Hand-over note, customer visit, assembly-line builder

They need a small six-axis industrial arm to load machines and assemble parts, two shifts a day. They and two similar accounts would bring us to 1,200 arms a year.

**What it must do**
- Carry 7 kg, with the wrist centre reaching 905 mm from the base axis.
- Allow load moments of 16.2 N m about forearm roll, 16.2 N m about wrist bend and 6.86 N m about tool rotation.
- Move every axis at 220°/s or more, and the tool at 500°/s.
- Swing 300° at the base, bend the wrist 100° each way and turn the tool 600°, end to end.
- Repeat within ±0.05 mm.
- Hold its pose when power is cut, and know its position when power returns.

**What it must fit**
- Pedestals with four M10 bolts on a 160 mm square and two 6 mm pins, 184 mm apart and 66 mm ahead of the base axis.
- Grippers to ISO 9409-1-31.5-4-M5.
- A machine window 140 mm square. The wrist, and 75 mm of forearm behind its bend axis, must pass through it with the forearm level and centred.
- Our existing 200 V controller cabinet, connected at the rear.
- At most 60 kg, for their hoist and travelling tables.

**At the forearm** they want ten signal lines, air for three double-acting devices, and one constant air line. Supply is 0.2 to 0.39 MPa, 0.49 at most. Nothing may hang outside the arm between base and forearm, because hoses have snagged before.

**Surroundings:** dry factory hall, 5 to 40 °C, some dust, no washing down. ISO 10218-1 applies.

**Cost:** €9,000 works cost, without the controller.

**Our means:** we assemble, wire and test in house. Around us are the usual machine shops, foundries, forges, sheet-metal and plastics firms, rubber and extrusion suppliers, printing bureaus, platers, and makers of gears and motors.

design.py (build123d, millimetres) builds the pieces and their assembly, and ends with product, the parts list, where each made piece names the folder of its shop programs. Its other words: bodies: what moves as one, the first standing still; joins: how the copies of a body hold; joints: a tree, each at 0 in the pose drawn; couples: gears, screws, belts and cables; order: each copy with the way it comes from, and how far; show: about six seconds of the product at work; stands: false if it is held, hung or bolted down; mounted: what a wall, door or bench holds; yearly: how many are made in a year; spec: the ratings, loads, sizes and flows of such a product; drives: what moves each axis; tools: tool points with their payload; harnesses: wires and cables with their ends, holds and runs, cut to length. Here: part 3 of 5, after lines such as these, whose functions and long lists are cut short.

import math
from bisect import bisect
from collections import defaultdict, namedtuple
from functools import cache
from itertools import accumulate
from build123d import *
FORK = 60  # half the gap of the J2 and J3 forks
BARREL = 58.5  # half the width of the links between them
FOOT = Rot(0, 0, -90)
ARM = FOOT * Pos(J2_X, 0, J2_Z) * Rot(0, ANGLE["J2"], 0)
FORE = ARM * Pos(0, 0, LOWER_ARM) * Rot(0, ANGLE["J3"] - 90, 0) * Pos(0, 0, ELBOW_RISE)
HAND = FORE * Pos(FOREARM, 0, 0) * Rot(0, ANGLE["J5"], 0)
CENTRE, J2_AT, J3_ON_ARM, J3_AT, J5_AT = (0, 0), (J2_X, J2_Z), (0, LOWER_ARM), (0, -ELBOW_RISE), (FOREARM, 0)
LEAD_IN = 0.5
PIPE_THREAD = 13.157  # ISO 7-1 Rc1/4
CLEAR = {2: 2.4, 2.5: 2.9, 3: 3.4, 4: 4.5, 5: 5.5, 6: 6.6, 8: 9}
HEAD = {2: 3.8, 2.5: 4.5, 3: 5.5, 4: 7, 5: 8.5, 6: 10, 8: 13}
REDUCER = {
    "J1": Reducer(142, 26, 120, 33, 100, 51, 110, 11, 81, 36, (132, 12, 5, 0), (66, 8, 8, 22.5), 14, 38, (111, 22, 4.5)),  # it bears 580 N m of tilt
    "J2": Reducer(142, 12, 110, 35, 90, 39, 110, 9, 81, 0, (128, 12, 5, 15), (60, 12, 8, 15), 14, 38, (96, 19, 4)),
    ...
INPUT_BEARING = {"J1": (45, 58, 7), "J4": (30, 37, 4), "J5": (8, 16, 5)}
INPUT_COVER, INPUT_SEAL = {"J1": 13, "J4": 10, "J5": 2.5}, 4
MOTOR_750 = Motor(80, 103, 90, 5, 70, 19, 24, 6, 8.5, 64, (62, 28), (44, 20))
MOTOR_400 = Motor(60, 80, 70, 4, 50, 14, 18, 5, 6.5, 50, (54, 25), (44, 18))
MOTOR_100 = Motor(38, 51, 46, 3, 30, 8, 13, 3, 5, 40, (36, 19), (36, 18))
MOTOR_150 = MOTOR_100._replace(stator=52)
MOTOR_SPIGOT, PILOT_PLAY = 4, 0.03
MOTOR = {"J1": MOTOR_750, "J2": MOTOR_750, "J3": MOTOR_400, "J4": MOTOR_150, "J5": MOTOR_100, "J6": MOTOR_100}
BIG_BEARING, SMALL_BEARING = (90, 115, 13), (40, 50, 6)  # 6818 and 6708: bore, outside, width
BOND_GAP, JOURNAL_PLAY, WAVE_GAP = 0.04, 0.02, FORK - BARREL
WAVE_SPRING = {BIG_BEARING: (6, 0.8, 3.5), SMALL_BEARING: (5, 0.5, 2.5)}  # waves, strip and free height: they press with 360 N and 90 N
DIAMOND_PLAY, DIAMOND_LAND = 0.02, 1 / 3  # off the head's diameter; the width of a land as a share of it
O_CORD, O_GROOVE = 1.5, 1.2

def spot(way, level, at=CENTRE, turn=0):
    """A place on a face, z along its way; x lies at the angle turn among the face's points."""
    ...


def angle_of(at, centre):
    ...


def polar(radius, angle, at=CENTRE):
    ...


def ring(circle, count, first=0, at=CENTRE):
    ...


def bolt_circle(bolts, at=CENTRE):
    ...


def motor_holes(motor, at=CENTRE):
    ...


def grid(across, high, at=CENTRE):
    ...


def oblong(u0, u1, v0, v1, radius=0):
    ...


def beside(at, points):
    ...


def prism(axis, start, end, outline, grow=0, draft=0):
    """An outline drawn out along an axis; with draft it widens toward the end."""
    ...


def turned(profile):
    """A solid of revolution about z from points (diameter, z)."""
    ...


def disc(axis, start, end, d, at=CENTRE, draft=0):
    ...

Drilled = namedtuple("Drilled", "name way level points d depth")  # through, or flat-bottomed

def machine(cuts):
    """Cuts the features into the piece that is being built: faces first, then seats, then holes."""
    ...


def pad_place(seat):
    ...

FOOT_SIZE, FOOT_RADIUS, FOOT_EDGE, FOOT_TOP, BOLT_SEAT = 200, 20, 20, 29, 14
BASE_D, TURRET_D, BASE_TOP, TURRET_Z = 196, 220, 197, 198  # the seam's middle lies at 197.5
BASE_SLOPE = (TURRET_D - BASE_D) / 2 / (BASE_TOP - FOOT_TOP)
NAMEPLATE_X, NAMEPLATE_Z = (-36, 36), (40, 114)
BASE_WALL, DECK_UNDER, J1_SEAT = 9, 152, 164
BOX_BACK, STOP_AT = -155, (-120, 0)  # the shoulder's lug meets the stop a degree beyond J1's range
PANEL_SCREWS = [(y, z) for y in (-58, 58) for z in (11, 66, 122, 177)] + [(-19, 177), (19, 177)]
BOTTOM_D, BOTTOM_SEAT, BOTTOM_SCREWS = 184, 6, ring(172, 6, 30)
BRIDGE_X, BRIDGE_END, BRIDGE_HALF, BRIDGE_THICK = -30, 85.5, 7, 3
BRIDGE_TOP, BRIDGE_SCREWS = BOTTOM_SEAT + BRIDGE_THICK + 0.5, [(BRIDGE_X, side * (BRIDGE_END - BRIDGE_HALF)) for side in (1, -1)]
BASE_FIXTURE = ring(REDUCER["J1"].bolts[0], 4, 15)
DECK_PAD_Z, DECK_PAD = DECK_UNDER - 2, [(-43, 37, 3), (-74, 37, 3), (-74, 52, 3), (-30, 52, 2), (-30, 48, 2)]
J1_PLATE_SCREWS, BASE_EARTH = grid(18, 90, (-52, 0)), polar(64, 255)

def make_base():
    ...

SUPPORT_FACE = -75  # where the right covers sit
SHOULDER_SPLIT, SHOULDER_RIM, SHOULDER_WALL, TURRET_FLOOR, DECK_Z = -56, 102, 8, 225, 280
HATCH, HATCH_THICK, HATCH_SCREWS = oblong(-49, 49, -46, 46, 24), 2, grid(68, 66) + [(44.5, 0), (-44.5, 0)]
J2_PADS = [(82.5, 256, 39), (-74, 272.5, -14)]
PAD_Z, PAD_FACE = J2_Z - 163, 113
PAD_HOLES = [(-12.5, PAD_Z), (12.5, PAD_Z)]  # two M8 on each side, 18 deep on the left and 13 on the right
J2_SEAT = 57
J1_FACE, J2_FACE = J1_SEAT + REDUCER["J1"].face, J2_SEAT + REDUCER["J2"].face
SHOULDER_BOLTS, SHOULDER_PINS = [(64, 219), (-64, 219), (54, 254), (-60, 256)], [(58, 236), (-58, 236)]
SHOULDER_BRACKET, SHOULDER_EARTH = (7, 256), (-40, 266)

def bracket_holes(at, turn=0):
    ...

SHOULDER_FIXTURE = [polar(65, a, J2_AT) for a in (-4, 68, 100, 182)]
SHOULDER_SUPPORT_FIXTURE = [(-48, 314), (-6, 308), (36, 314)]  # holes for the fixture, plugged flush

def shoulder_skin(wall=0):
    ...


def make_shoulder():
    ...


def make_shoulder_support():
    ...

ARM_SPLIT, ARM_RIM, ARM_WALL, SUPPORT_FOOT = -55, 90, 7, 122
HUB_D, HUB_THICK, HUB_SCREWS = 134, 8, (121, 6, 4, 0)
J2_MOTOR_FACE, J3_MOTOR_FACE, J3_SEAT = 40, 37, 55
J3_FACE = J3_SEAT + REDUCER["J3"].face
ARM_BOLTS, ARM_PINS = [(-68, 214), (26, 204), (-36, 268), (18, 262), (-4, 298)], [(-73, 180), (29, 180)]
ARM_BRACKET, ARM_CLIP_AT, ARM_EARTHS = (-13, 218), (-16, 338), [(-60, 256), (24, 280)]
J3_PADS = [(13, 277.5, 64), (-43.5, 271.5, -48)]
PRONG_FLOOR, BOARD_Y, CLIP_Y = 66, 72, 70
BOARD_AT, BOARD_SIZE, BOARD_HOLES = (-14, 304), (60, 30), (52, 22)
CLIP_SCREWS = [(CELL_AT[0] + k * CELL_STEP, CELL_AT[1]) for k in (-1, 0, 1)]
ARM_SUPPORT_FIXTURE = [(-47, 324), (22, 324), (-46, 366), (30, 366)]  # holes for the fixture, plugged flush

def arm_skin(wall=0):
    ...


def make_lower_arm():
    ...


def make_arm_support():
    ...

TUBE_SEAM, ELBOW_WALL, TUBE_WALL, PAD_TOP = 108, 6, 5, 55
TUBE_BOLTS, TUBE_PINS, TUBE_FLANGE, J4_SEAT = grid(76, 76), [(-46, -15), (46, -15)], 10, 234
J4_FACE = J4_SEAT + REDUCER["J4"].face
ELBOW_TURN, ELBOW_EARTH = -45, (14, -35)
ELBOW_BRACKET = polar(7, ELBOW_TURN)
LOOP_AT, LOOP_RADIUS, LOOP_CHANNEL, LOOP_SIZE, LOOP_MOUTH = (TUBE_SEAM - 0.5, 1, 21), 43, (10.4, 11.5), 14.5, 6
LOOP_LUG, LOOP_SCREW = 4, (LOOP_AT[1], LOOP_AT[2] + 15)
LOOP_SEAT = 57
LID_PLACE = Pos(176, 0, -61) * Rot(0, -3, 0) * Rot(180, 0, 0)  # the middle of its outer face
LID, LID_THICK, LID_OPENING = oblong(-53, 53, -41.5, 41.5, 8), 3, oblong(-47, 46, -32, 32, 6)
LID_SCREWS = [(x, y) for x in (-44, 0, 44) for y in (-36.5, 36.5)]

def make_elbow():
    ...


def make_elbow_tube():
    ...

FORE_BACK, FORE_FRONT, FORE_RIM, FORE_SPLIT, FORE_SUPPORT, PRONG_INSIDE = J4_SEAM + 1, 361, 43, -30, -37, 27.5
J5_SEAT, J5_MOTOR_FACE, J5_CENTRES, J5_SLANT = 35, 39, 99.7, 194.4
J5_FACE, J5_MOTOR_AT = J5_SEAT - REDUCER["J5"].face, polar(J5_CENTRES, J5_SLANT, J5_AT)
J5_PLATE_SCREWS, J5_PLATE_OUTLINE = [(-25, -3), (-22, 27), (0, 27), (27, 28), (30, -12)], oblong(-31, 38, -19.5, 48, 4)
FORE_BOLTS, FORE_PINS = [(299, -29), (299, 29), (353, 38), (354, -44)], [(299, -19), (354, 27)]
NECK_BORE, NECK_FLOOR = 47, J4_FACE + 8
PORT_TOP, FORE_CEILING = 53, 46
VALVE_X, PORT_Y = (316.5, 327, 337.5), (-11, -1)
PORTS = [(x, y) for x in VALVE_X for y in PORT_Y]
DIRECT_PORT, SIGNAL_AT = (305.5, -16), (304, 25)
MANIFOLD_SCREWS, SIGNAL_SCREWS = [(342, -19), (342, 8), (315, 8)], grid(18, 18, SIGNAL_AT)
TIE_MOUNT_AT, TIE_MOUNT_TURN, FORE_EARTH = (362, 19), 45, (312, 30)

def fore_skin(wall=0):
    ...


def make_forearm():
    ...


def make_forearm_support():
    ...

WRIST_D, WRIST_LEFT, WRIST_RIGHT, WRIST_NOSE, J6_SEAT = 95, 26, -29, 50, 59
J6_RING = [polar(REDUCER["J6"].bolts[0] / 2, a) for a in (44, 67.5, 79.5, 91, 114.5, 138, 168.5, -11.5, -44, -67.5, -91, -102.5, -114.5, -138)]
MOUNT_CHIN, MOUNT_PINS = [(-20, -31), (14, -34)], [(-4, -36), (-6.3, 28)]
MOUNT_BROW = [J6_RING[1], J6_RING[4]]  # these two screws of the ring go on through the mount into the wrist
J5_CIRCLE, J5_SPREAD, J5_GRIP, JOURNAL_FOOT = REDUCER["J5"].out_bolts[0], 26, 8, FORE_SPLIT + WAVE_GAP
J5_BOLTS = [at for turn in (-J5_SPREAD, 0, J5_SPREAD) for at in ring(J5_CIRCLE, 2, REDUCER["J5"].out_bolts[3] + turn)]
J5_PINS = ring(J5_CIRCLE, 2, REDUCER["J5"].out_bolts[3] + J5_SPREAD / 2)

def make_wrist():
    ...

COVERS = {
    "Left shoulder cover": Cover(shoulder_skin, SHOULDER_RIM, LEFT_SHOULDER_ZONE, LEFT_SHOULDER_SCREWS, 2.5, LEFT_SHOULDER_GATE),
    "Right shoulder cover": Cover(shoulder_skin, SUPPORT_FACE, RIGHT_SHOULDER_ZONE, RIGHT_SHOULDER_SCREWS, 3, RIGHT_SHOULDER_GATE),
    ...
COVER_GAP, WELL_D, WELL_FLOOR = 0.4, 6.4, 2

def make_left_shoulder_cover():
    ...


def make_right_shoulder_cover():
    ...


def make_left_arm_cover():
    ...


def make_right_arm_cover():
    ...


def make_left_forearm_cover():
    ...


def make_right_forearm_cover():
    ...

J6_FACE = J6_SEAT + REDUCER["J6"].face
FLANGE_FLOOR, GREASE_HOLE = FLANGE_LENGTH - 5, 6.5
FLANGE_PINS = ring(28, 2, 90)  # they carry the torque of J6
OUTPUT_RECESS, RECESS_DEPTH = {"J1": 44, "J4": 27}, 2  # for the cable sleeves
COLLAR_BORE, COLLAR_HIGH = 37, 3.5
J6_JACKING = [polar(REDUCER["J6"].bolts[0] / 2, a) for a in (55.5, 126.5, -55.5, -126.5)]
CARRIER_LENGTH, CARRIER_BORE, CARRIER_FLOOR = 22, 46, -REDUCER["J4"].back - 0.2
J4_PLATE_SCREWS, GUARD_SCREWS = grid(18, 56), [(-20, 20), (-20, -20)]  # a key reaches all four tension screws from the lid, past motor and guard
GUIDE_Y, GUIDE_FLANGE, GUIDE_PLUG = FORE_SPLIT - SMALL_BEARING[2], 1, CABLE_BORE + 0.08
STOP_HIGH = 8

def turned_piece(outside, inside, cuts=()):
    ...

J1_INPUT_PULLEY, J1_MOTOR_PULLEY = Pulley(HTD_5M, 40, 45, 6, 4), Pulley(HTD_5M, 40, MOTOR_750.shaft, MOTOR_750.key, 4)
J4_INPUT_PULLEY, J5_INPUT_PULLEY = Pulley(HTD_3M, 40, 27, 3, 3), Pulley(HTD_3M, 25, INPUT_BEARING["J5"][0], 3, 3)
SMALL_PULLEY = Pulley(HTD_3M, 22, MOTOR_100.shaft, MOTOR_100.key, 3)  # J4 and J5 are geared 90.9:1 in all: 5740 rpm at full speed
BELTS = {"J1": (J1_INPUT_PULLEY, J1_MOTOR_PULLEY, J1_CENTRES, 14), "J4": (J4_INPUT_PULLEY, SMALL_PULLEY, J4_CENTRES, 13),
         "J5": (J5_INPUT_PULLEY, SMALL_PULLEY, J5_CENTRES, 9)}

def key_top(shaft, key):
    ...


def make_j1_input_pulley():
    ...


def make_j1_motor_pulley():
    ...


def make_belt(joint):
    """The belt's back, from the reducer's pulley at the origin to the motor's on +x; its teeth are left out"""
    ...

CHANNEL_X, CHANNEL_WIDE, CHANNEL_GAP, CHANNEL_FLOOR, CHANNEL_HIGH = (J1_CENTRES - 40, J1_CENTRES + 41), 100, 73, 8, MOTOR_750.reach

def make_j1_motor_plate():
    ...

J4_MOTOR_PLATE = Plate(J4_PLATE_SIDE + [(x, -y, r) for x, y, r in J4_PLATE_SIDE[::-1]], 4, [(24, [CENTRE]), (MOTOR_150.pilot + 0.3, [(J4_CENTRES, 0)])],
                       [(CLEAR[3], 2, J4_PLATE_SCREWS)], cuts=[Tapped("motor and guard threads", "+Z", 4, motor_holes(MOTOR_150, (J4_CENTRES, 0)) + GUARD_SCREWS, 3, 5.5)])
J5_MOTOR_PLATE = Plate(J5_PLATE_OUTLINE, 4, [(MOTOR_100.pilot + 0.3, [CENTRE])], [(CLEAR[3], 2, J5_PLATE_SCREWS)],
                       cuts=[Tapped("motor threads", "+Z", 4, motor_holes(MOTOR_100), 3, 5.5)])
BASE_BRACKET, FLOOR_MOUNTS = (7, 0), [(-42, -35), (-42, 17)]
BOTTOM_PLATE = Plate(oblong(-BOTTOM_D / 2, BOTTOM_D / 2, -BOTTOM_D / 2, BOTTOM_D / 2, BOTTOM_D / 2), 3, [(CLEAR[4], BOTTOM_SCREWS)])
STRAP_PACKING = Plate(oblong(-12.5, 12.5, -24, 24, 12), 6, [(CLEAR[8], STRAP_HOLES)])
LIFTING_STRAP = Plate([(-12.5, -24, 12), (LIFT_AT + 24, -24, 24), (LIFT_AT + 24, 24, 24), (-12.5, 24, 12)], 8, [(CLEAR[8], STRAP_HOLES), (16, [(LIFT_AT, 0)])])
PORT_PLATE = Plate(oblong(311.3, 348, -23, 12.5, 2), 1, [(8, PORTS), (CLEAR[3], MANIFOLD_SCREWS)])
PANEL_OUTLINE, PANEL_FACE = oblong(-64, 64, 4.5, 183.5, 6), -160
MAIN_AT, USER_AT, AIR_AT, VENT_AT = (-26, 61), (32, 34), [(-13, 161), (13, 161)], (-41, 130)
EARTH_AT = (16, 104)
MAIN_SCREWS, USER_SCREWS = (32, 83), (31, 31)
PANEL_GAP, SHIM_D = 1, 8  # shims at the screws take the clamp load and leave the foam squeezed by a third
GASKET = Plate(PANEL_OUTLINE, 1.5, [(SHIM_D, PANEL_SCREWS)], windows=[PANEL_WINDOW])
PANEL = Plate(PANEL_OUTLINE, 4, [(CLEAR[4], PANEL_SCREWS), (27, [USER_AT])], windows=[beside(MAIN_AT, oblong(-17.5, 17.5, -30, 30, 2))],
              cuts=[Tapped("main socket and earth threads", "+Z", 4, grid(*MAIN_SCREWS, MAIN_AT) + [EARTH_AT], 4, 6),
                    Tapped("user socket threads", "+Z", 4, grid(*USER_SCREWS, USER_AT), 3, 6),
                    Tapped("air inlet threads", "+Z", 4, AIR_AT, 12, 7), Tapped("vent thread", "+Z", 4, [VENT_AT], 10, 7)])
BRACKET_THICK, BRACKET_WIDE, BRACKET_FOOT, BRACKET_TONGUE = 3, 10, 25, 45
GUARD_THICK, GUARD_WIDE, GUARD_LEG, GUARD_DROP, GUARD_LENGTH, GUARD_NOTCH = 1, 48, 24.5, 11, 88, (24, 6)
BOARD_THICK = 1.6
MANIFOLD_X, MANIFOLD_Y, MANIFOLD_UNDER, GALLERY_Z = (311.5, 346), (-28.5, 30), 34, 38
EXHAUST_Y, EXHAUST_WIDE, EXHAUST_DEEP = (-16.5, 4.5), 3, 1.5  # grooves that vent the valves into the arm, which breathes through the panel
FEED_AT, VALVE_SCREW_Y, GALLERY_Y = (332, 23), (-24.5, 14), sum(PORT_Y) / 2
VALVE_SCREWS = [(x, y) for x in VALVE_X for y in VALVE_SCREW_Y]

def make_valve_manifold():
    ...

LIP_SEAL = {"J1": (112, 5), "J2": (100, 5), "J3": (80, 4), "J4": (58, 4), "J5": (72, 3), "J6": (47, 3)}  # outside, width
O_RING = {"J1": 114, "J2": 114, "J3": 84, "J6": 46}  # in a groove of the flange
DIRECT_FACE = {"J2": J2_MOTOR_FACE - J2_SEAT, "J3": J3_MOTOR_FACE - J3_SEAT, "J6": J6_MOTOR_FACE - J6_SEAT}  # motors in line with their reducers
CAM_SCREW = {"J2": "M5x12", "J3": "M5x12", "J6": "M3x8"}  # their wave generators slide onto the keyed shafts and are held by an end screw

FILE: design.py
GREASE_PLUGGED = ("J2", "J3")
OUTPUT_PINS = {"J5": J5_PINS, "J6": FLANGE_PINS}
RUN = 0.1  # play on diameter between the turning parts of a unit
UP = (Align.CENTER, Align.CENTER, Align.MIN)


def reducer_levels(joint):
    """Where the teeth begin and end, the floor of the cup, and the back of the output's seal."""
    unit = REDUCER[joint]
    start = INPUT_COVER.get(joint, 0) - unit.back
    return start, start + unit.teeth, start + unit.cup, unit.nose - LIP_SEAL[joint][1]


def input_levels(joint):
    """Where the input shaft's two bearings begin: one lies in the housing's cover, one in a hub on the floor of the cup."""
    unit, floor, wide = REDUCER[joint], reducer_levels(joint)[2], INPUT_BEARING[joint][2]
    return (INPUT_SEAL + 0.5 - unit.back, floor - INPUT_SEAL - 0.5 - wide) if unit.hollow else (-unit.back, floor - wide / 2)


def flange_holes(joint):
    return J6_RING if joint == "J6" else bolt_circle(REDUCER[joint].bolts)


def output_holes(joint):
    return J5_BOLTS if joint == "J5" else bolt_circle(REDUCER[joint].out_bolts)


def output_threads(joint):
    """Those of the two wrist gears are blind."""
    unit, floor = REDUCER[joint], reducer_levels(joint)[2]
    holes = [(unit.out_bolts[2], (*at, unit.face), (*at, floor + 0.5 * (joint in OUTPUT_PINS))) for at in output_holes(joint)]
    holes += [(12, (0, 0, unit.face), (0, 0, floor))] * (joint in GREASE_PLUGGED)
    return holes + [(3, (0, 0, unit.face), (0, 0, floor))] * (joint == "J6")


def thread_holes(threads):
    for d, start, end in threads:
        add(disc("Z", start[2], end[2], d, start[:2]), mode=Mode.SUBTRACT)


def make_circular_spline(joint):
    """The reducer's housing: toothed ring, outer race of the output bearing and, behind a belt, the cover with the seats of input bearing and seal."""
    unit, seal, (start, end, _, top) = REDUCER[joint], LIP_SEAL[joint][0], reducer_levels(joint)
    circle, race, half = unit.race
    pilot, room = unit.pilot - PILOT_PLAY, circle - half + RUN
    bevel = 1.5 if joint == "J5" else LEAD_IN  # at J5 the cover's screw bosses stand close
    with BuildPart() as housing:
        add(turned([(0, -unit.back), (pilot - 2 * bevel, -unit.back), (pilot, bevel - unit.back), (pilot, 0), (unit.flange, 0), (unit.flange, unit.thick),
                    (unit.body, unit.thick), (unit.body, unit.nose - LEAD_IN), (unit.body - 2 * LEAD_IN, unit.nose), (0, unit.nose)]))
        add(turned([(0, unit.nose), (seal, unit.nose), (seal, top), (room, top), (room, race + half), (room + 2 * half, race), (room, race - half),
                    (room, race - half - 0.8), (unit.spline + RUN, race - half - 0.8), (unit.spline + RUN, start), (0, start)]), mode=Mode.SUBTRACT)
        if joint in BELTS:
            _, outside, wide = INPUT_BEARING[joint]
            shoulder = input_levels(joint)[0] + wide
            add(disc("Z", -unit.back, shoulder + 0.5, outside + 4))
            add(disc("Z", -unit.back, shoulder, outside), mode=Mode.SUBTRACT)
            Hole(outside / 2 - 1)
        machine([Drilled("bolt holes", "+Z", unit.thick, flange_holes(joint) + J6_JACKING * (joint == "J6"), CLEAR[unit.bolts[2]], unit.thick)])
        if joint in O_RING:
            with BuildSketch():
                Circle(O_RING[joint] / 2 + O_CORD + 0.3)
                Circle(O_RING[joint] / 2 - 0.3, mode=Mode.SUBTRACT)
            extrude(amount=O_GROOVE, mode=Mode.SUBTRACT)
    return housing.part


def make_flexspline(joint):
    """The thin cup with the output flange, whose skirt reaches back over the cup as the inner race of the output bearing."""
    unit, (start, _, floor, top) = REDUCER[joint], reducer_levels(joint)
    circle, race, half = unit.race
    skirt, hem = circle - half, race - half - 0.4
    with BuildPart() as cup:
        add(turned([(unit.spline, start + 0.5), (unit.spline, floor), (unit.spline + 1.5, floor), (unit.spline + 1.5, hem), (skirt, hem), (skirt, race - half),
                    (skirt + 2 * half, race), (skirt, race + half), (skirt, top - 0.5), (unit.output, top - 0.5), (unit.output, unit.face - 0.3),
                    (unit.output - 0.6, unit.face), (unit.hollow, unit.face), (unit.hollow, floor), (unit.spline - 2, floor), (unit.spline - 2, start + 0.5)]))
        if joint in BELTS:
            (_, outside, wide), mouth = INPUT_BEARING[joint], input_levels(joint)[1]
            add(disc("Z", mouth, floor, outside + 6))
            add(disc("Z", mouth, max(mouth + wide + 0.5, floor), outside), mode=Mode.SUBTRACT)
        if joint in OUTPUT_RECESS:
            add(disc("Z", unit.face - RECESS_DEPTH, unit.face, OUTPUT_RECESS[joint]), mode=Mode.SUBTRACT)
        if joint == "J6":
            rim = unit.face + COLLAR_HIGH
            add(turned([(COLLAR_BORE, unit.face - 1), (unit.output, unit.face - 1), (unit.output, rim - 0.3), (unit.output - 0.6, rim),
                        (COLLAR_BORE + 0.6, rim), (COLLAR_BORE, rim - 0.3)]))
        if joint in OUTPUT_PINS:
            machine([Drilled("pin holes", "+Z", unit.face, OUTPUT_PINS[joint], 3, 4.3)])
        thread_holes(output_threads(joint))
    return cup.part


def key_block(shaft, key, z0, z1, over=0):
    return prism("Z", z0, z1, oblong(shaft / 2 - 0.4 * key, key_top(shaft, key) + over, -key / 2, key / 2))


def make_wave_generator(joint):
    """The cam with its thin bearing: on an input shaft behind a belt, or bored for the motor's shaft."""
    unit, motor, (start, end, floor, _) = REDUCER[joint], MOTOR[joint], reducer_levels(joint)
    with BuildPart() as cam:
        add(disc("Z", start + 0.5, end, unit.spline - 2 - RUN))
        if joint in BELTS:
            (pulley, _, _, behind), (bore, outside, wide), (rear, front) = BELTS[joint], INPUT_BEARING[joint], input_levels(joint)
            tail = -behind - pulley.profile.width
            add(disc("Z", rear, rear + wide + 1, outside + 5), mode=Mode.SUBTRACT)
            add(disc("Z", -behind, max(front + wide, floor - 0.5), bore))
            add(disc("Z", tail, end, pulley.bore))
            add(key_block(pulley.bore, pulley.key, tail + 0.5, -behind - 0.5))
            if unit.hollow:
                Hole(unit.hollow / 2)
        else:
            tip = DIRECT_FACE[joint] + motor.reach
            add(disc("Z", end - 1, tip + 2, motor.shaft + 9))
            Hole(CLEAR[shaft_thread(motor)[0][0]] / 2)
            add(disc("Z", start, tip, motor.shaft), mode=Mode.SUBTRACT)
            add(key_block(motor.shaft, motor.key, start, tip, 0.2), mode=Mode.SUBTRACT)
    return cam.part


def lip_seal(bore, outside, wide):
    return turned_piece([(outside, wide), (outside, 0)], [(bore + 1, wide), (bore, 0.5 * wide), (bore, 0.2 * wide), (bore + 1.5, 0.2 * wide),
                                                          (bore + 2.5, 0.6 * wide), (outside - 2, 0.6 * wide), (outside - 2, 0)])


def make_lip_seal(joint):
    return lip_seal(REDUCER[joint].output, *LIP_SEAL[joint])


def make_input_seal(joint):
    return lip_seal(*INPUT_BEARING[joint][:2], INPUT_SEAL)


def make_o_ring(bore):
    with BuildPart() as seal:
        Torus((bore + O_CORD) / 2, O_CORD / 2)
    return seal.part


PLUG = {"Mini-Fit 2x3": (13.8, 9.6, 9), "Micro-Fit 2x3": (9.9, 6.9, 6), "JST GH 6": (8.8, 4.2, 3), "JST GH 3": (5, 4.2, 3)}  # width, height, depth


def motor_sockets(motor):
    """Power with brake, and encoder, one behind the other on the brake's housing: kind of plug, and its mouth's distance from the axis and behind the flange."""
    power, mouth = "Micro-Fit 2x3" if motor.frame == MOTOR_100.frame else "Mini-Fit 2x3", motor.brake[0] / 2 + 0.5
    return (power, mouth, -motor.stator - PLUG[power][1] / 2 - 1.2), ("JST GH 6", mouth, -motor.stator - PLUG[power][1] - 5.6)


def socket(kind, mouth, z):
    wide, high, deep = PLUG[kind]
    add(prism("X", mouth - deep - 0.5, mouth, oblong(-wide / 2 - 1, wide / 2 + 1, z - high / 2 - 1, z + high / 2 + 1)))
    add(prism("X", mouth - deep, mouth, oblong(-wide / 2 - 0.1, wide / 2 + 0.1, z - high / 2 - 0.1, z + high / 2 + 0.1)), mode=Mode.SUBTRACT)


def make_stator(motor):
    with BuildPart() as stator:
        with BuildSketch():
            Rectangle(motor.frame, motor.frame)
            Circle(motor.corners / 2, mode=Mode.INTERSECT)
        extrude(amount=-motor.stator)
        with BuildSketch(Plane.XY.offset(-motor.flange)):
            with PolarLocations(motor.circle / 2 + 10, 4, 45):
                SlotCenterToCenter(20, HEAD[motor.screw] + 2)
        extrude(amount=-motor.stator, mode=Mode.SUBTRACT)
        spigot = motor.pilot - PILOT_PLAY
        add(turned([(0, 0), (spigot, 0), (spigot, MOTOR_SPIGOT - LEAD_IN), (spigot - 2 * LEAD_IN, MOTOR_SPIGOT), (0, MOTOR_SPIGOT)]))
        with Locations(*motor_holes(motor)):
            Hole(CLEAR[motor.screw] / 2)
        Hole((motor.shaft + RUN) / 2)
        add(disc("Z", -motor.flange, 5 - motor.stator, motor.frame / 2 + 1), mode=Mode.SUBTRACT)
    return stator.part


def shaft_thread(motor):
    d, deep = (3, 8) if motor.frame == MOTOR_100.frame else (5, 12)
    return [(d, (0, 0, motor.reach), (0, 0, motor.reach - deep))]


def make_rotor(motor):
    """Shaft with key, magnets, brake disc and code disc."""
    back = -motor.stator - motor.brake[1]
    with BuildPart() as rotor:
        add(turned([(0, back - 10), (motor.shaft, back - 10), (motor.shaft, motor.reach - 0.4), (motor.shaft - 0.8, motor.reach), (0, motor.reach)]))
        add(key_block(motor.shaft, motor.key, 0.4 * motor.reach, motor.reach - 1))
        add(disc("Z", -motor.flange - RUN, 5 + RUN - motor.stator, motor.frame / 2))
        add(disc("Z", back + 2, back + 4, motor.brake[0] - 12))
        add(disc("Z", back - 10, back - 9, motor.encoder[0] - 12))
        thread_holes(shaft_thread(motor))
    return rotor.part


def make_brake(motor):
    back, d = -motor.stator - motor.brake[1], motor.brake[0]
    bevel = max((d - motor.encoder[0]) / 4, 0.3)
    with BuildPart() as brake:
        add(turned([(0, back), (d - 2 * bevel, back), (d, back + bevel), (d, -motor.stator), (0, -motor.stator)]))
        add(disc("Z", back, -motor.stator, motor.shaft + 2), mode=Mode.SUBTRACT)
        add(disc("Z", back + 2 - RUN, back + 4 + RUN, motor.brake[0] - 10), mode=Mode.SUBTRACT)
        for place in motor_sockets(motor):
            socket(*place)
    return brake.part


def make_encoder(motor):
    back, (d, length) = -motor.stator - motor.brake[1], motor.encoder
    with BuildPart() as encoder:
        add(turned([(d, back), (d, back - length + 2), (d - 4, back - length), (0, back - length), (0, back - 13), (d - 8, back - 13), (d - 8, back)]))
    return encoder.part


def make_bearing_ring(size, outer):
    """The balls are drawn as a ridge on the inner ring that runs in the outer ring's groove"""
    bore, outside, wide = size
    parting = bore + 0.35 * (outside - bore) + RUN * outer
    race = [(parting, wide), (parting, 0.7 * wide), (parting + 0.4 * wide, wide / 2), (parting, 0.3 * wide), (parting, 0)]
    if outer:
        return turned_piece([(outside - 0.6, wide), (outside, wide - 0.3), (outside, 0.3), (outside - 0.6, 0)], race)
    return turned_piece(race, [(bore + 1, wide), (bore, wide - 0.5), (bore, 0.5), (bore + 1, 0)])


def make_wave_spring(size):
    """One turn with a gap, which bears on the inner ring only; it is drawn a little into its seats."""
    (bore, outside, _), (waves, strip, _) = size, WAVE_SPRING[size]
    small, big = bore / 2 + 0.2, bore / 2 + 0.17 * (outside - bore)
    sections = []
    for angle in range(20, 376, 5):
        z = (WAVE_GAP - strip) / 2 + (WAVE_GAP - strip + 0.3) / 2 * math.cos(math.radians(waves * angle))
        sections.append(Face(Wire.make_polygon([(*polar(r, angle), z + up) for r, up in ((small, 0), (big, 0), (big, strip), (small, strip))])))
    with BuildPart() as spring:
        loft(sections)
    return spring.part


# ================================================================ bought fittings and fasteners
def hexagon(across, z0, z1):
    return prism("Z", z0, z1, ring(across / math.cos(math.pi / 6), 6))

def make_main_socket():
    """Bulkhead housing of a size 10B rectangular connector, with its power and signal modules and its locking lever."""
    with BuildPart() as housing:
        add(prism("Z", 0, 4, oblong(-22, 22, -46.5, 46.5, 4)))
        add(prism("Z", 4, 29, oblong(-21.5, 21.5, -35, 35, 4)))
        add(prism("Z", 12, 29, oblong(-18.5, 18.5, -32, 32, 2)), mode=Mode.SUBTRACT)
        add(prism("Z", -6, 36, oblong(-17, 17, -29, 29, 2)))
        with Locations((0, 9, 36)), GridLocations(7, 7, 4, 5):
            Hole(1.6, 6)
        with Locations((0, -18, 36)), GridLocations(3.2, 3.6, 9, 4):
            Hole(0.8, 6)
        with Locations(*grid(*MAIN_SCREWS)):
            Hole(CLEAR[4] / 2)
        lever = [(-6, 15, 4), (12, 15, 6), (46, 45, 2), (46, 54, 2), (-7, 54, 4), (-7, 44, 2), (7, 42, 2), (7, 30, 2), (-6, 28, 3)]
        for side in (1, -1):
            add(prism("Y", side * 35.5, side * 37.4, lever))
            add(disc("Y", side * 34, side * 40, 8, (0, 21)))
        add(prism("Y", -36, 36, oblong(30, 45, 47, 53, 2)))
    return housing.part


def round_socket(flange, screws, screw, shell, high, tail, pins):
    with BuildPart() as body:
        add(prism("Z", 0, 2, oblong(-flange / 2, flange / 2, -flange / 2, flange / 2, 3)))
        add(turned([(0, -10), (tail, -10), (tail, 0), (shell - 3, 0), (shell - 3, 5), (shell, 5), (shell, high - 1), (shell - 2, high),
                    (shell - 5, high), (shell - 5, high - 2), (0, high - 2)]))
        with Locations(*grid(*screws)):
            Hole(CLEAR[screw] / 2, 2.5)
        with Locations(*[(*at, high - 2) for circle, count in pins for at in ring(circle, count)]):
            Hole(0.7, 4)
    return body.part


def make_user_socket():
    return round_socket(40, USER_SCREWS, 3, 37, 23, 26, ((22, 12), (11, 6), (0, 1)))


def make_signal_socket():
    return round_socket(24, (18, 18), 2.5, 19, 10, 12, ((9.5, 8), (3.5, 2)))


def make_air_inlet():
    with BuildPart() as fitting:
        add(hexagon(17, 0, 16))
        add(disc("Z", -5, 0, 12))
        add(disc("Z", -10, -5, 10))
        Hole(2)
        add(disc("Z", 7, 16, PIPE_THREAD), mode=Mode.SUBTRACT)
    return fitting.part


def make_nameplate():
    """A blank self-adhesive label on the right of the base."""
    low, high = ((BASE_D + 2 * BASE_SLOPE * (z - FOOT_TOP), z) for z in NAMEPLATE_Z)
    with BuildPart() as label:
        add(turned([low, (low[0] + 0.6, low[1]), (high[0] + 0.6, high[1]), high]))
        add(prism("Y", 0, -TURRET_D, oblong(*NAMEPLATE_X, NAMEPLATE_Z[0] + 1, NAMEPLATE_Z[1] - 1, 2)), mode=Mode.INTERSECT)
    return label.part


def make_grease_plug():
    with BuildPart() as plug:
        add(turned([(0, -8), (11, -8), (12, -7.5), (12, 0), (17, 0), (17, 3), (0, 3)]))
        add(hexagon(6, -3, 3), mode=Mode.SUBTRACT)
    return plug.part


def make_panel_shim():
    return turned_piece([(SHIM_D, PANEL_GAP), (SHIM_D, 0)], [(4.1, PANEL_GAP), (4.1, 0)])


def make_vent_plug():
    return turned_piece([(13, 9), (16, 7.5), (16, 0), (10, 0), (10, -5)], [(0, 9), (0, -5)])


def make_direct_port():
    return turned_piece([(11, 3), (11, 0), (10, 0), (10, -7), (8.6, -7), (8.6, -13)], [(6, 3), (6, -4), (4, -4), (4, -13)])


def make_port_fitting():
    return turned_piece([(7, 9.5), (7.6, 9), (7.6, 0), (5, 0), (5, -3)], [(4, 9.5), (4, 2), (2.5, 2), (2.5, -3)])


VALVE_HIGH, VALVE_SOCKET_Y = 16, 4


def make_valve():
    wide, high, deep = PLUG["JST GH 3"]
    with BuildPart() as valve:
        add(prism("Z", -VALVE_HIGH, 0, oblong(-5, 5, VALVE_SCREW_Y[0] - 4, VALVE_SCREW_Y[1] + 4, 1)))
        with Locations(*[(0, y) for y in VALVE_SCREW_Y]):
            Hole(CLEAR[2] / 2)
        with Locations(*[(0, y) for y in (*PORT_Y, GALLERY_Y, *EXHAUST_Y)]):
            Hole(1, 4)
        with Locations((0, VALVE_SOCKET_Y, -VALVE_HIGH)):
            Box(high + 0.2, wide + 0.2, deep, align=UP, mode=Mode.SUBTRACT)
    return valve.part


CELL_D, CELL_LENGTH, CELL_HIGH, CLIP_STRIP = 14.5, 25, 12, 1  # half AA


def make_cell_clip():
    """A spring clip, drawn a little closer than the cell; its flared lips let the cell in and out by a finger."""
    radius, throat, lip, stand = CELL_D / 2 - 0.15, 3.8, 2, (Align.CENTER, Align.MIN)
    mouth = math.sqrt(radius ** 2 - throat ** 2)
    with BuildPart() as clip:
        with BuildSketch():
            for strip, mode in ((CLIP_STRIP, Mode.ADD), (0, Mode.SUBTRACT)):
                with Locations((0, CELL_HIGH)):
                    Circle(radius + strip, mode=mode)
                with Locations((0, CLIP_STRIP - strip)):
                    Rectangle(8 + 2 * strip, CELL_HIGH, align=stand, mode=mode)
                flare = [(mouth + 1.2 * strip, CELL_HIGH + throat - 0.2), (mouth + 1.2 * strip + 0.6 * lip, CELL_HIGH + throat + lip)]
                Polygon(*flare, *[(-x, y) for x, y in flare[::-1]], align=None, mode=mode)
            with Locations((0, CELL_HIGH + throat + lip)):
                Rectangle(CELL_D + 4, CELL_D, align=stand, mode=Mode.SUBTRACT)
        extrude(amount=5, both=True)
        add(disc("Y", -1, 1, CLEAR[3]), mode=Mode.SUBTRACT)
    return clip.part


def make_cell():
    return turned_piece([(5, CELL_LENGTH), (5, CELL_LENGTH - 1), (CELL_D - 1, CELL_LENGTH - 1), (CELL_D, CELL_LENGTH - 1.5), (CELL_D, 0.5), (CELL_D - 1, 0)],
                        [(0, CELL_LENGTH), (0, 0)])


def make_cable_bush():
    return turned_piece([(23, 1.5), (23, 0), (18.7, 0), (18.7, -7), (17, -7.8)], [(13, 1.5), (10.6, -1), (10.6, -5), (14, -7.8)])


def make_blanking_cap():
    return turned_piece([(49, 1.5), (51, 0), (48.4, 0), (48.4, -5.5), (46, -7)], [(0, 1.5), (0, 0), (43, 0), (43, -7)])


def make_hole_plug(hole):
    return turned_piece([(hole + 0.5, 0), (hole + 0.5, -5), (hole - 1, -6)], [(0, 0), (0, -1.5), (hole - 2.5, -1.5), (hole - 2.5, -6)])


def make_tie_mount():
    with BuildPart() as mount:
        add(prism("Z", 0, 2, oblong(-4, 14, -4, 4, 2)))
        add(prism("Z", 0, 1, oblong(5, 13, -1.6, 1.6)), mode=Mode.SUBTRACT)
        with Locations((5.6, 0), (12.4, 0)):
            Box(1.2, 3.2, 2, align=UP, mode=Mode.SUBTRACT)
        Hole(CLEAR[3] / 2)
    return mount.part


CLIP_BORE, CLIP_OUTSIDE, CLIP_REACH, CLIP_TAB = 11.5, 16, 13, 1.6
CAP_WALL, CAP_LENGTH = 1, 38


def make_cable_clip():
    with BuildPart() as clip:
        with BuildSketch(Plane.XZ):
            with Locations((CLIP_REACH, 0)):
                Rectangle(CLIP_REACH + 6, CLIP_TAB, align=(Align.MAX, Align.MIN))
            with Locations((CLIP_REACH, CLIP_OUTSIDE / 2 + 0.01)):
                Circle(CLIP_OUTSIDE / 2)
                Circle(CLIP_BORE / 2, mode=Mode.SUBTRACT)
        extrude(amount=6, both=True)
        Hole(CLEAR[4] / 2)
    return clip.part


def make_tongue_cap():
    """A soft cap, stretched over a bracket's tongue, which pads the tie."""
    tongue = oblong(0, BRACKET_THICK, -BRACKET_WIDE / 2, BRACKET_WIDE / 2)
    with BuildPart() as cap:
        add(prism("Z", -BRACKET_TONGUE - CAP_WALL, CAP_LENGTH - BRACKET_TONGUE, tongue, CAP_WALL))
        fillet(cap.edges().filter_by(Axis.Z) + cap.edges().group_by(Axis.Z)[0], 1.5 * CAP_WALL)
        add(prism("Z", -BRACKET_TONGUE, 0, tongue, -0.15), mode=Mode.SUBTRACT)
    return cap.part


def make_dowel(d, length):
    return turned_piece([(0.8 * d, length), (d, length - 0.1 * d), (d, 0.1 * d), (0.8 * d, 0)], [(0, length), (0, 0)])


def make_diamond_pin(d, length):
    """One half is a round shank that is pressed in; the other is relieved to two lands, which face along y."""
    head, land = d - DIAMOND_PLAY, DIAMOND_LAND * d / 2
    with BuildPart() as pin:
        add(turned([(0, length / 2), (head, length / 2), (head, length - 0.15 * d), (0.7 * d, length), (0, length)]))
        with BuildSketch():
            side = [(land, -d / 2), (0.4 * d, 0), (land, d / 2)]
            Polygon(*side, *[(-x, -y) for x, y in side], align=None)
        extrude(amount=length, mode=Mode.INTERSECT)
        add(turned([(0, 0), (0.8 * d, 0), (d, 0.1 * d), (d, length / 2), (0, length / 2)]))
    return pin.part


SCREW_KINDS = {"Cap screw": "ISO4762", "Button screw": "ISO7380", "Countersunk screw": "ISO10642", "Pan screw": "ISO7045", "Set screw": "ISO4026"}


def make_screw(name):
    kind, size = name.split(" M")
    d, length = map(float, size.split("x"))
    head = {"Cap screw": [(HEAD[d], 0), (HEAD[d], 0.9 * d), (0.9 * HEAD[d], d)], "Set screw": [], "Countersunk screw": [(2.24 * d, 0)],
            "Washer screw": [(2.25 * d, 0), (2.25 * d, 0.2 * d), (HEAD[d], 0.2 * d), (HEAD[d], 1.1 * d), (0.9 * HEAD[d], 1.2 * d)],
            "Button screw": [(1.9 * d, 0), (1.9 * d, 0.08 * d), (1.5 * d, 0.36 * d), (0.9 * d, 0.55 * d)],
            "Pan screw": [(1.86 * d, 0), (1.86 * d, 0.36 * d), (1.1 * d, 0.8 * d)]}[kind]
    top = head[-1][1] if head else 0
    with BuildPart() as screw:
        add(turned([(0, -length), (0.77 * d, -length), (d, 0.12 * d - length), (d, -0.62 * d * (kind == "Countersunk screw")), *head, (0, top)]))
        with BuildSketch(Plane.XY.offset(top)):
            if kind == "Pan screw":
                Rectangle(d, 0.2 * d)
                Rectangle(0.2 * d, d)
            else:
                RegularPolygon({"Cap screw": 0.4, "Washer screw": 0.4, "Button screw": 0.32, "Countersunk screw": 0.32, "Set screw": 0.25}[kind] * d, 6, major_radius=False)
        extrude(amount=-0.55 * (top or d), mode=Mode.SUBTRACT)
    return screw.part


# ================================================================ where everything goes
FRAME = {"base": FOOT, "shoulder": FOOT, "lower arm": ARM, "elbow": FORE, "forearm": FORE, "wrist": HAND, "flange": HAND}
PLACES, BODIES, COPIES, ENTRY = defaultdict(list), defaultdict(list), defaultdict(list), {}


def where(frame, *at):
    return [round(v, 4) for v in (frame * Pos(*at)).position]


def toward(frame, *way):
    return [round(v, 6) for v in ((frame * Pos(*way)).position - frame.position).normalized()]


def fit(piece, body, *places, role=None):
    """Notes copies of a piece on a body, under the role that joins and the order of assembly know them by. They come in along their own z."""
    for place in places or [FRAME[body]]:
        PLACES[piece].append(place)
        BODIES[body].append(f"{piece}-{len(PLACES[piece])}")
        COPIES[role or piece].append(BODIES[body][-1])
        ENTRY[role or piece] = toward(place, 0, 0, 1)


def fit_on(piece, body, way, level, points=(CENTRE,), turn=0, role=None):
    fit(piece, body, *[FRAME[body] * spot(way, level, at, turn) for at in points], role=role)


def screw(role, piece, body, way, level, points):
    fit_on(piece, body, way, level, points, role=role)


def fit_diamond(size, body, way, level, at, centre, role):
    fit_on("Diamond pin " + size, body, way, level, [at], angle_of(at, centre), role)


def fit_pin_pair(size, body, way, level, points, role):
    fit_on("Dowel " + size, body, way, level, points[:1], role=role)
    fit_diamond(size, body, way, level, points[1], points[0], role)


def fit_bracket(body, way, level, at, turn=0):
    fit_on("Cable bracket", body, way, level, [at], turn, body + " bracket")
    fit_on("Tongue cap", body, way, level, [at], turn, body + " bracket cap")
    ENTRY[body + " bracket cap"] = [-v for v in ENTRY[body + " bracket"]]


for link, pieces in {"base": ["Base"], "shoulder": ["Shoulder", "Shoulder support"], "lower arm": ["Lower arm", "Arm support"], "elbow": ["Elbow", "Elbow tube"],
                     "forearm": ["Forearm", "Forearm support", "Valve manifold"], "wrist": ["Wrist"]}.items():
    for piece in pieces:
        fit(piece, link)
for name, cover in COVERS.items():
    link = {shoulder_skin: "shoulder", arm_skin: "lower arm", fore_skin: "forearm"}[cover.skin]
    fit(name, link)
    screw(name + " screws", "Cap screw M3x8", link, "+Y" if cover.rim > 0 else "-Y", cover.rim + math.copysign(WELL_FLOOR, cover.rim), cover.screws)

# The link that carries each drive, the link on its output, where the reducer lies (x toward the motor of a belt), the turn of the motor's sockets,
# the reducer's size and ratio, and the screws of flange, output and motor.
Drive = namedtuple("Drive", "link output place sockets size ratio flange_screw output_screw motor_screw")
DRIVES = {
    "J1": Drive("base", "shoulder", FOOT * spot("+Z", J1_SEAT, turn=180), 0, 32, 100, "M5x35", "M8x20", "M5x16"),
    "J2": Drive("lower arm", "shoulder", ARM * spot("+Y", J2_SEAT), 0, 32, 120, "M5x20", "M8x14", "M5x16"),
    "J3": Drive("elbow", "lower arm", FORE * spot("+Y", J3_SEAT, J3_AT), 90, 25, 100, "M5x20", "M6x16", "M4x12"),
    "J4": Drive("elbow", "forearm", FORE * spot("+X", J4_SEAT, turn=-90), -90, 20, 50, "M4x35", "M4x16", "M3x10"),
    "J5": Drive("forearm", "wrist", FORE * spot("-Y", J5_SEAT, J5_AT, J5_SLANT), J5_SLANT - 90, 20, 80, "M3x10", "M4x14", "M3x10"),
    "J6": Drive("wrist", "flange", HAND * spot("+X", J6_SEAT), 180, 14, 50, "M3x16", "M2.5x6", "M3x10"),
}
# Each output's frame on the link that it turns, and the length of link that its screws clamp
OUTPUTS = {"J1": (FOOT * spot("+Z", J1_SEAT), TURRET_FLOOR - J1_FACE), "J2": (FOOT * spot("+Y", J2_SEAT, J2_AT), SHOULDER_RIM - J2_FACE),
           "J3": (ARM * spot("+Y", J3_SEAT, J3_ON_ARM), ARM_RIM - J3_FACE), "J4": (FORE * spot("+X", J4_SEAT), NECK_FLOOR - J4_FACE),
           "J5": (HAND * spot("-Y", J5_SEAT), J5_GRIP), "J6": (HAND * spot("+X", J6_SEAT), FLANGE_FLOOR - 2.7)}
# Screws of a flange that have another length: two hold the J4 reducer on its carrier, two of J6 reach into the wrist
OTHER_SCREWS = {"J4": ("M4x25", flange_holes("J4")[::7]), "J6": ("M3x25", MOUNT_BROW)}
MOTOR_FACE = {**DIRECT_FACE, "J1": DECK_PAD_Z - CHANNEL_HIGH - J1_SEAT, "J4": -CARRIER_LENGTH - J4_MOTOR_PLATE.thick, "J5": J5_SEAT - J5_MOTOR_FACE}
MOTOR_NAME = {MOTOR_750: "750 W", MOTOR_400: "400 W", MOTOR_150: "150 W", MOTOR_100: "100 W"}
PULLEY_NAME = {J1_INPUT_PULLEY: "J1 input pulley", J1_MOTOR_PULLEY: "J1 motor pulley", J4_INPUT_PULLEY: "J4 input pulley",
               J5_INPUT_PULLEY: "J5 input pulley", SMALL_PULLEY: "Small pulley"}
FLIP = Rot(180, 0, 0)
MOTOR_PLACE = {}


def fit_pulley(pulley, body, place, role):
    length = 2 * pulley.screw - 2
    fit(PULLEY_NAME[pulley], body, place, role=role)
    fit(f"Set screw M{pulley.screw}x{length}", body, place * spot("-X", -pulley.bore / 2 - length, (0, pulley.profile.width / 2)), role=role + " screw")


def fit_drive(joint):
    drive, unit, motor, (output, grip) = DRIVES[joint], REDUCER[joint], MOTOR[joint], OUTPUTS[joint]
    link, at, rotor, face = drive.link, drive.place, joint + " rotor", MOTOR_FACE[joint]
    centres = BELTS[joint][2] if joint in BELTS else 0
    mount = MOTOR_PLACE[joint] = at * Pos(centres, 0, face) * (FLIP if joint == "J5" else Location()) * Rot(0, 0, drive.sockets)
    fit(joint + " circular spline", link, at, role=joint + " reducer")
    fit(joint + " flexspline", drive.output, output, role=joint + " reducer")
    if centres:
        fit(joint + " wave generator", joint + " input", at, role=joint + " reducer")
        for level, body in zip(input_levels(joint), (link, drive.output)):
            fit(joint + " input inner ring", joint + " input", at * Pos(0, 0, level), role=joint + " reducer")
            fit(joint + " input outer ring", body, at * Pos(0, 0, level), role=joint + " reducer")
        if unit.hollow:
            fit(joint + " input seal", link, at * Pos(0, 0, INPUT_SEAL - unit.back) * FLIP, role=joint + " reducer")
            fit(joint + " input seal", drive.output, at * Pos(0, 0, reducer_levels(joint)[2] - INPUT_SEAL), role=joint + " reducer")
    else:
        fit(joint + " wave generator", rotor, at * Rot(0, 0, drive.sockets))
        fit(f"O-ring {motor.pilot}", link, mount * Pos(0, 0, O_GROOVE / 2) * FLIP, role=joint + " motor O-ring")
        fit("Cap screw " + CAM_SCREW[joint], rotor, mount * Pos(0, 0, motor.reach + 2), role=joint + " cam screw")
    if joint in GREASE_PLUGGED:
        fit("Grease plug", drive.output, output * Pos(0, 0, unit.face), role=joint + " grease plug")
    fit(f"Lip seal {unit.output}", link, at * Pos(0, 0, unit.nose - LIP_SEAL[joint][1]), role=joint + " lip seal")
    if joint in O_RING:
        fit(f"O-ring {O_RING[joint]}", link, at * Pos(0, 0, O_GROOVE / 2), role=joint + " O-ring")
    for part in ("stator", "rotor", "brake", "encoder"):
        fit(f"{MOTOR_NAME[motor]} {part}", rotor if part == "rotor" else link, mount, role=joint + " motor")
    other, holes = OTHER_SCREWS.get(joint, ("", []))
    for p in flange_holes(joint):
        size, role = (other, " other screws") if p in holes else (drive.flange_screw, " flange screws")
        fit("Cap screw " + size, link, at * Pos(*p, unit.thick), role=joint + role)
    fit("Cap screw " + drive.output_screw, drive.output, *[output * Pos(*p, unit.face + grip) for p in output_holes(joint)], role=joint + " output screws")
    fit("Cap screw " + drive.motor_screw, link, *[mount * spot("-Z", -motor.flange, p) for p in motor_holes(motor)], role=joint + " motor screws")
    if centres:
        first, second, _, behind = BELTS[joint]
        width = first.profile.width
        fit_pulley(first, joint + " input", at * (Pos(0, 0, -behind - width) if joint == "J5" else Pos(0, 0, -behind) * FLIP), joint + " driven pulley")
        fit_pulley(second, rotor, mount * Pos(0, 0, motor.reach - width), joint + " driving pulley")
        fit(joint + " belt", link, at * Pos(0, 0, -behind - width / 2))


for joint in DRIVES:
    fit_drive(joint)

# base
fit("J1 motor plate", "base", DRIVES["J1"].place * Pos(0, 0, MOTOR_FACE["J1"]))
screw("J1 plate screws", "Washer screw M4x35", "base", "-Z", DECK_PAD_Z - CHANNEL_HIGH, J1_PLATE_SCREWS)
screw("base earth screw", "Button screw M4x8", "base", "-Z", DECK_PAD_Z - 1, [BASE_EARTH])
fit_on("Bottom plate", "base", "+Z", BOTTOM_SEAT - BOTTOM_PLATE.thick)
screw("bottom screws", "Button screw M4x8", "base", "-Z", BOTTOM_SEAT - BOTTOM_PLATE.thick, BOTTOM_SCREWS)
fit_on("Cable bridge", "base", "+Z", BRIDGE_TOP - BRIDGE_THICK)
screw("bridge screws", "Countersunk screw M3x8", "base", "-Z", BRIDGE_TOP - BRIDGE_THICK, BRIDGE_SCREWS)
fit_bracket("base", "-Z", BRIDGE_TOP + BRACKET_THICK, BASE_BRACKET)
screw("base bracket screws", "Button screw M3x6", "base", "+Z", BRIDGE_TOP + BRACKET_THICK, bracket_holes(BASE_BRACKET))
fit_on("Tie mount", "base", "+Z", BRIDGE_TOP, FLOOR_MOUNTS, 90, role="floor mounts")
screw("base bracket screws", "Button screw M3x5", "base", "+Z", BRIDGE_TOP + 2, FLOOR_MOUNTS)
fit("Nameplate", "base")
fit_on("Stop sleeve", "base", "+Z", BASE_TOP, [STOP_AT])
screw("stop bolt", "Cap screw M8x20", "base", "+Z", BASE_TOP + STOP_HIGH, [STOP_AT])
fit_on("Panel gasket", "base", "+X", BOX_BACK - GASKET.thick)
fit_on("Panel shim", "base", "-X", BOX_BACK, PANEL_SCREWS)
fit_on("Connector panel", "base", "+X", PANEL_FACE)
screw("screws behind the lever", "Button screw M4x12", "base", "-X", PANEL_FACE, PANEL_SCREWS[:2])
screw("panel screws", "Button screw M4x12", "base", "-X", PANEL_FACE, PANEL_SCREWS[2:])
fit_on("Main socket", "base", "-X", PANEL_FACE, [MAIN_AT], 180)
screw("main socket screws", "Button screw M4x8", "base", "-X", PANEL_FACE - 4, grid(*MAIN_SCREWS, MAIN_AT))
fit_on("User socket", "base", "-X", PANEL_FACE, [USER_AT])
screw("user socket screws", "Button screw M3x6", "base", "-X", PANEL_FACE - 2, grid(*USER_SCREWS, USER_AT))
fit_on("Air inlet", "base", "-X", PANEL_FACE, AIR_AT)
fit_on("Vent plug", "base", "-X", PANEL_FACE, [VENT_AT])
screw("earth screw", "Button screw M4x5", "base", "+X", PANEL_FACE + PANEL.thick + 1, [EARTH_AT])

# shoulder, lower arm and elbow
fit_on("J1 cable sleeve", "shoulder", "-Z", J1_FACE)
fit_on("Hatch", "shoulder", "+Z", DECK_Z - HATCH_THICK)
screw("hatch screws", "Button screw M3x8", "shoulder", "+Z", DECK_Z, HATCH_SCREWS)
screw("shoulder earth screw", "Button screw M4x8", "shoulder", "-Y", SUPPORT_FACE - 1, [SHOULDER_EARTH])
# The straps take the two legs of the hoist's sling. They come off once the arm is bolted down.
for side, way, sign in (("left", "+Y", 1), ("right", "-Y", -1)):
    fit_on("Strap packing", "shoulder", way, sign * PAD_FACE, [(0, PAD_Z)], 90, side + " packing")
    fit_on("Lifting strap", "shoulder", way, sign * (PAD_FACE + STRAP_PACKING.thick), [(0, PAD_Z)], 90, side + " strap")
    screw(side + " strap screws", "Cap screw M8x25", "shoulder", way, sign * (PAD_FACE + STRAP_PACKING.thick + LIFTING_STRAP.thick), PAD_HOLES)
for link, seats in (("shoulder", J2_PADS), ("lower arm", J3_PADS)):
    for side, seat in zip(("front", "rear"), seats):
        fit("Stop pad", link, FRAME[link] * pad_place(seat), role=f"{link} {side} pad")
screw("arm earth screws", "Button screw M4x8", "lower arm", "-Y", SUPPORT_FACE - 1, ARM_EARTHS)
fit_on("Cable clip", "lower arm", "-Y", SUPPORT_FACE, [ARM_CLIP_AT], 180)
screw("cable clip screw", "Button screw M4x8", "lower arm", "-Y", SUPPORT_FACE - CLIP_TAB, [ARM_CLIP_AT])
screw("elbow earth screw", "Button screw M4x8", "elbow", "+X", TUBE_SEAM + 1, [ELBOW_EARTH])
fit("J4 carrier", "elbow", DRIVES["J4"].place)
fit("J4 motor plate", "elbow", DRIVES["J4"].place * Pos(0, 0, MOTOR_FACE["J4"]))
fit("J4 cable guard", "elbow", DRIVES["J4"].place * Pos(0, 0, MOTOR_FACE["J4"]) * FLIP)
for role, piece, holes, under in (("J4 plate screws", "Cap screw M3x10", J4_PLATE_SCREWS, 0), ("J4 guard screws", "Button screw M3x5", GUARD_SCREWS, GUARD_THICK)):
    fit(piece, "elbow", *[DRIVES["J4"].place * spot("-Z", MOTOR_FACE["J4"] - under, p) for p in holes], role=role)
for joint, fork, link, fork_at, link_at, split, bolts, pins, bracket in (
        ("J2", "shoulder", "lower arm", J2_AT, CENTRE, SHOULDER_SPLIT, SHOULDER_BOLTS, SHOULDER_PINS, SHOULDER_BRACKET),
        ("J3", "lower arm", "elbow", J3_ON_ARM, J3_AT, ARM_SPLIT, ARM_BOLTS, ARM_PINS, ARM_BRACKET)):
    fit_on("Support hub", link, "-Y", HUB_THICK - BARREL, [link_at], role=joint + " hub")
    screw(joint + " hub screws", "Cap screw M4x12", link, "-Y", 4.2 - BARREL, bolt_circle(HUB_SCREWS, link_at))
    fit_on("Wave spring 90", link, "-Y", -BARREL, [link_at], role=joint + " wave spring")
    fit_on("6818 inner ring", link, "+Y", -FORK - BIG_BEARING[2], [link_at], role=joint + " bearing")
    fit_on("6818 outer ring", fork, "+Y", -FORK - BIG_BEARING[2], [fork_at], role=joint + " bearing")
    fit_on("Dowel 5x12", fork, "-Y", split + 6, pins, role=joint + " support dowels")
    screw(joint + " support screws", "Cap screw M6x20", fork, "-Y", split - 10, bolts)
    fit_bracket(fork, "-Y", SUPPORT_FACE, bracket)
    screw(fork + " bracket screws", "Button screw M3x8", fork, "-Y", SUPPORT_FACE - BRACKET_THICK, bracket_holes(bracket))
fit_on("Hole plug", "shoulder", "+Y", -FORK, SHOULDER_SUPPORT_FIXTURE, role="J2 plugs")
fit_on("Hole plug", "lower arm", "+Y", -FORK, ARM_SUPPORT_FIXTURE, role="J3 plugs")
fit_on("Hole plug", "base", "-Z", DECK_UNDER, BASE_FIXTURE, role="deck plugs")
fit_on("Hole plug", "shoulder", "+Y", SHOULDER_RIM, SHOULDER_FIXTURE, role="cheek plugs")
fit_on("Junction board", "lower arm", "+Y", BOARD_Y, [BOARD_AT])
screw("board screws", "Button screw M3x6", "lower arm", "+Y", BOARD_Y + BOARD_THICK, grid(*BOARD_HOLES, BOARD_AT))
fit("Cell clip", "lower arm", *[ARM * Pos(x, CLIP_Y, z) for x, z in CLIP_SCREWS])
screw("clip screws", "Button screw M3x5", "lower arm", "+Y", CLIP_Y + CLIP_STRIP, CLIP_SCREWS)
CELL_FEET = [(x, CLIP_Y + CELL_HIGH, z - CELL_LENGTH / 2) for x, z in CLIP_SCREWS]
fit("Backup cell", "lower arm", *[ARM * Pos(*at) for at in CELL_FEET])
fit_bracket("elbow", "+X", TUBE_SEAM, ELBOW_BRACKET, ELBOW_TURN)
screw("elbow bracket screws", "Button screw M3x8", "elbow", "+X", TUBE_SEAM + BRACKET_THICK, bracket_holes(ELBOW_BRACKET, ELBOW_TURN))
fit("J4 loop guide", "elbow", FORE * Pos(*LOOP_AT))
screw("loop guide screw", "Cap screw M3x10", "elbow", "+X", LOOP_SEAT + LOOP_LUG, [LOOP_SCREW])
fit_pin_pair("5x12", "elbow", "+X", TUBE_SEAM - 6, TUBE_PINS, "tube dowels")
screw("tube screws", "Cap screw M5x20", "elbow", "+X", TUBE_SEAM + TUBE_FLANGE, TUBE_BOLTS)
fit("Service lid", "elbow", FORE * LID_PLACE * Pos(0, 0, -LID_THICK))
fit("Countersunk screw M3x8", "elbow", *[FORE * LID_PLACE * Pos(*at) for at in LID_SCREWS], role="lid screws")

# forearm and wrist
fit_on("J4 cable sleeve", "forearm", "-X", J4_FACE)
fit_on("Cable bush", "forearm", "+X", NECK_FLOOR)
fit_on("Blanking cap", "forearm", "+X", FORE_FRONT)
fit_on("J5 motor plate", "forearm", "-Y", J5_MOTOR_FACE + J5_MOTOR_PLATE.thick, [J5_MOTOR_AT])
screw("J5 plate screws", "Cap screw M3x10", "forearm", "+Y", J5_MOTOR_FACE + J5_MOTOR_PLATE.thick, beside(J5_MOTOR_AT, J5_PLATE_SCREWS))
fit_on("Dowel 3x8", "wrist", "+Y", J5_FACE - 4, J5_PINS, role="wrist dowels")
fit_on("Access plug", "wrist", "-Y", JOURNAL_FOOT, J5_BOLTS, role="wrist plugs")
fit_on("Wave spring 40", "wrist", "-Y", JOURNAL_FOOT, role="J5 wave spring")
fit_on("6708 inner ring", "wrist", "+Y", FORE_SPLIT - SMALL_BEARING[2], role="J5 bearing")
fit_on("6708 outer ring", "forearm", "+Y", FORE_SPLIT - SMALL_BEARING[2], [J5_AT], role="J5 bearing")
fit_on("Dowel 3x8", "forearm", "-Y", FORE_SPLIT + 4, FORE_PINS, role="J5 support dowels")
screw("J5 support screws", "Cap screw M4x10", "forearm", "-Y", FORE_SUPPORT + 4, FORE_BOLTS)
fit_on("Tie mount", "forearm", "-Y", FORE_SUPPORT, [TIE_MOUNT_AT], TIE_MOUNT_TURN, role="forearm bracket")
screw("forearm bracket screws", "Button screw M3x8", "forearm", "-Y", FORE_SUPPORT - 2, [TIE_MOUNT_AT])
screw("forearm earth screw", "Button screw M4x8", "forearm", "-Y", FORE_SUPPORT - 1, [FORE_EARTH])
fit_on("Solenoid valve", "forearm", "+Z", MANIFOLD_UNDER, [(x, 0) for x in VALVE_X])
screw("valve screws", "Cap screw M2x20", "forearm", "-Z", MANIFOLD_UNDER - VALVE_HIGH, VALVE_SCREWS)
# The set screws that close the galleries are sealed in flush and bear on nothing.
screw("gallery plug", "Set screw M3x4", "forearm", "+X", MANIFOLD_X[1], [(GALLERY_Y, GALLERY_Z)])
screw("cross gallery plug", "Set screw M4x4", "forearm", "+Y", MANIFOLD_Y[1], [(FEED_AT[0], GALLERY_Z + 1)])

fit_on("Port fitting", "forearm", "+Z", FORE_CEILING, PORTS)
fit_on("Port fitting", "forearm", "-Z", MANIFOLD_UNDER, [FEED_AT], role="feed fitting")
fit_on("Port plate", "forearm", "+Z", PORT_TOP)
screw("manifold screws", "Button screw M3x14", "forearm", "+Z", PORT_TOP + PORT_PLATE.thick, MANIFOLD_SCREWS)
fit_on("Direct port", "forearm", "+Z", PORT_TOP, [DIRECT_PORT])
fit_on("Signal socket", "forearm", "+Z", PORT_TOP, [SIGNAL_AT])
screw("signal socket screws", "Cap screw M2.5x6", "forearm", "+Z", PORT_TOP + 2, SIGNAL_SCREWS)
fit_on("J5 cable guide", "wrist", "+Y", GUIDE_Y)
fit_on("J6 mount", "wrist", "+X", WRIST_NOSE)
fit_pin_pair("3x8", "wrist", "+X", WRIST_NOSE - 4, MOUNT_PINS, "mount dowels")
screw("mount screws", "Cap screw M3x16", "wrist", "+X", J6_SEAT, MOUNT_CHIN)
fit_on("Tool flange", "flange", "+X", J6_FACE)
screw("grease screw", "Pan screw M3x8", "flange", "+X", J6_FACE, [CENTRE])
for at in FLANGE_PINS:
    fit_diamond("3x8", "flange", "-X", J6_FACE + 4, at, CENTRE, "flange dowels")


def copies(piece, shape=None):
    shape = make_screw(piece) if shape is None else shape
    return [place * shape for place in PLACES[piece]]


if __name__ == "__main__":
    assembly = Compound(children=[
        FOOT * make_base(),  # Base-1
        FOOT * make_shoulder(),  # Shoulder-1
        FOOT * make_shoulder_support(),  # Shoulder support-1
        ARM * make_lower_arm(),  # Lower arm-1
        ARM * make_arm_support(),  # Arm support-1
        FORE * make_elbow(),  # Elbow-1
        FORE * make_elbow_tube(),  # Elbow tube-1
        FORE * make_forearm(),  # Forearm-1
        FORE * make_forearm_support(),  # Forearm support-1
        FORE * make_valve_manifold(),  # Valve manifold-1
        HAND * make_wrist(),  # Wrist-1
        FOOT * make_left_shoulder_cover(),  # Left shoulder cover-1
        FOOT * make_right_shoulder_cover(),  # Right shoulder cover-1
        ARM * make_left_arm_cover(),  # Left arm cover-1
        ARM * make_right_arm_cover(),  # Right arm cover-1
        FORE * make_left_forearm_cover(),  # Left forearm cover-1
        FORE * make_right_forearm_cover(),  # Right forearm cover-1
        *copies("J1 motor plate", make_j1_motor_plate()),  # J1 motor plate
        *copies("J1 circular spline", make_circular_spline("J1")),  # J1 circular spline
        *copies("J1 flexspline", make_flexspline("J1")),  # J1 flexspline
        *copies("J1 wave generator", make_wave_generator("J1")),  # J1 wave generator
        *copies("J1 input inner ring", make_bearing_ring(INPUT_BEARING["J1"], outer=False)),  # J1 input inner ring
        *copies("J1 input outer ring", make_bearing_ring(INPUT_BEARING["J1"], outer=True)),  # J1 input outer ring
        *copies("J1 input seal", make_input_seal("J1")),  # J1 input seal
        *copies("Lip seal 100", make_lip_seal("J1")),  # Lip seal 100
        *copies("Lip seal 90", make_lip_seal("J2")),  # Lip seal 90
        *copies("O-ring 114", make_o_ring(O_RING["J1"])),  # O-ring 114
        *copies("750 W stator", make_stator(MOTOR_750)),  # 750 W stator
        *copies("750 W rotor", make_rotor(MOTOR_750)),  # 750 W rotor
        *copies("750 W brake", make_brake(MOTOR_750)),  # 750 W brake
        *copies("750 W encoder", make_encoder(MOTOR_750)),  # 750 W encoder
        *copies("J1 input pulley", make_j1_input_pulley()),  # J1 input pulley
        *copies("J1 motor pulley", make_j1_motor_pulley()),  # J1 motor pulley
        *copies("J1 belt", make_belt("J1")),  # J1 belt
        *copies("J2 circular spline", make_circular_spline("J2")),  # J2 circular spline
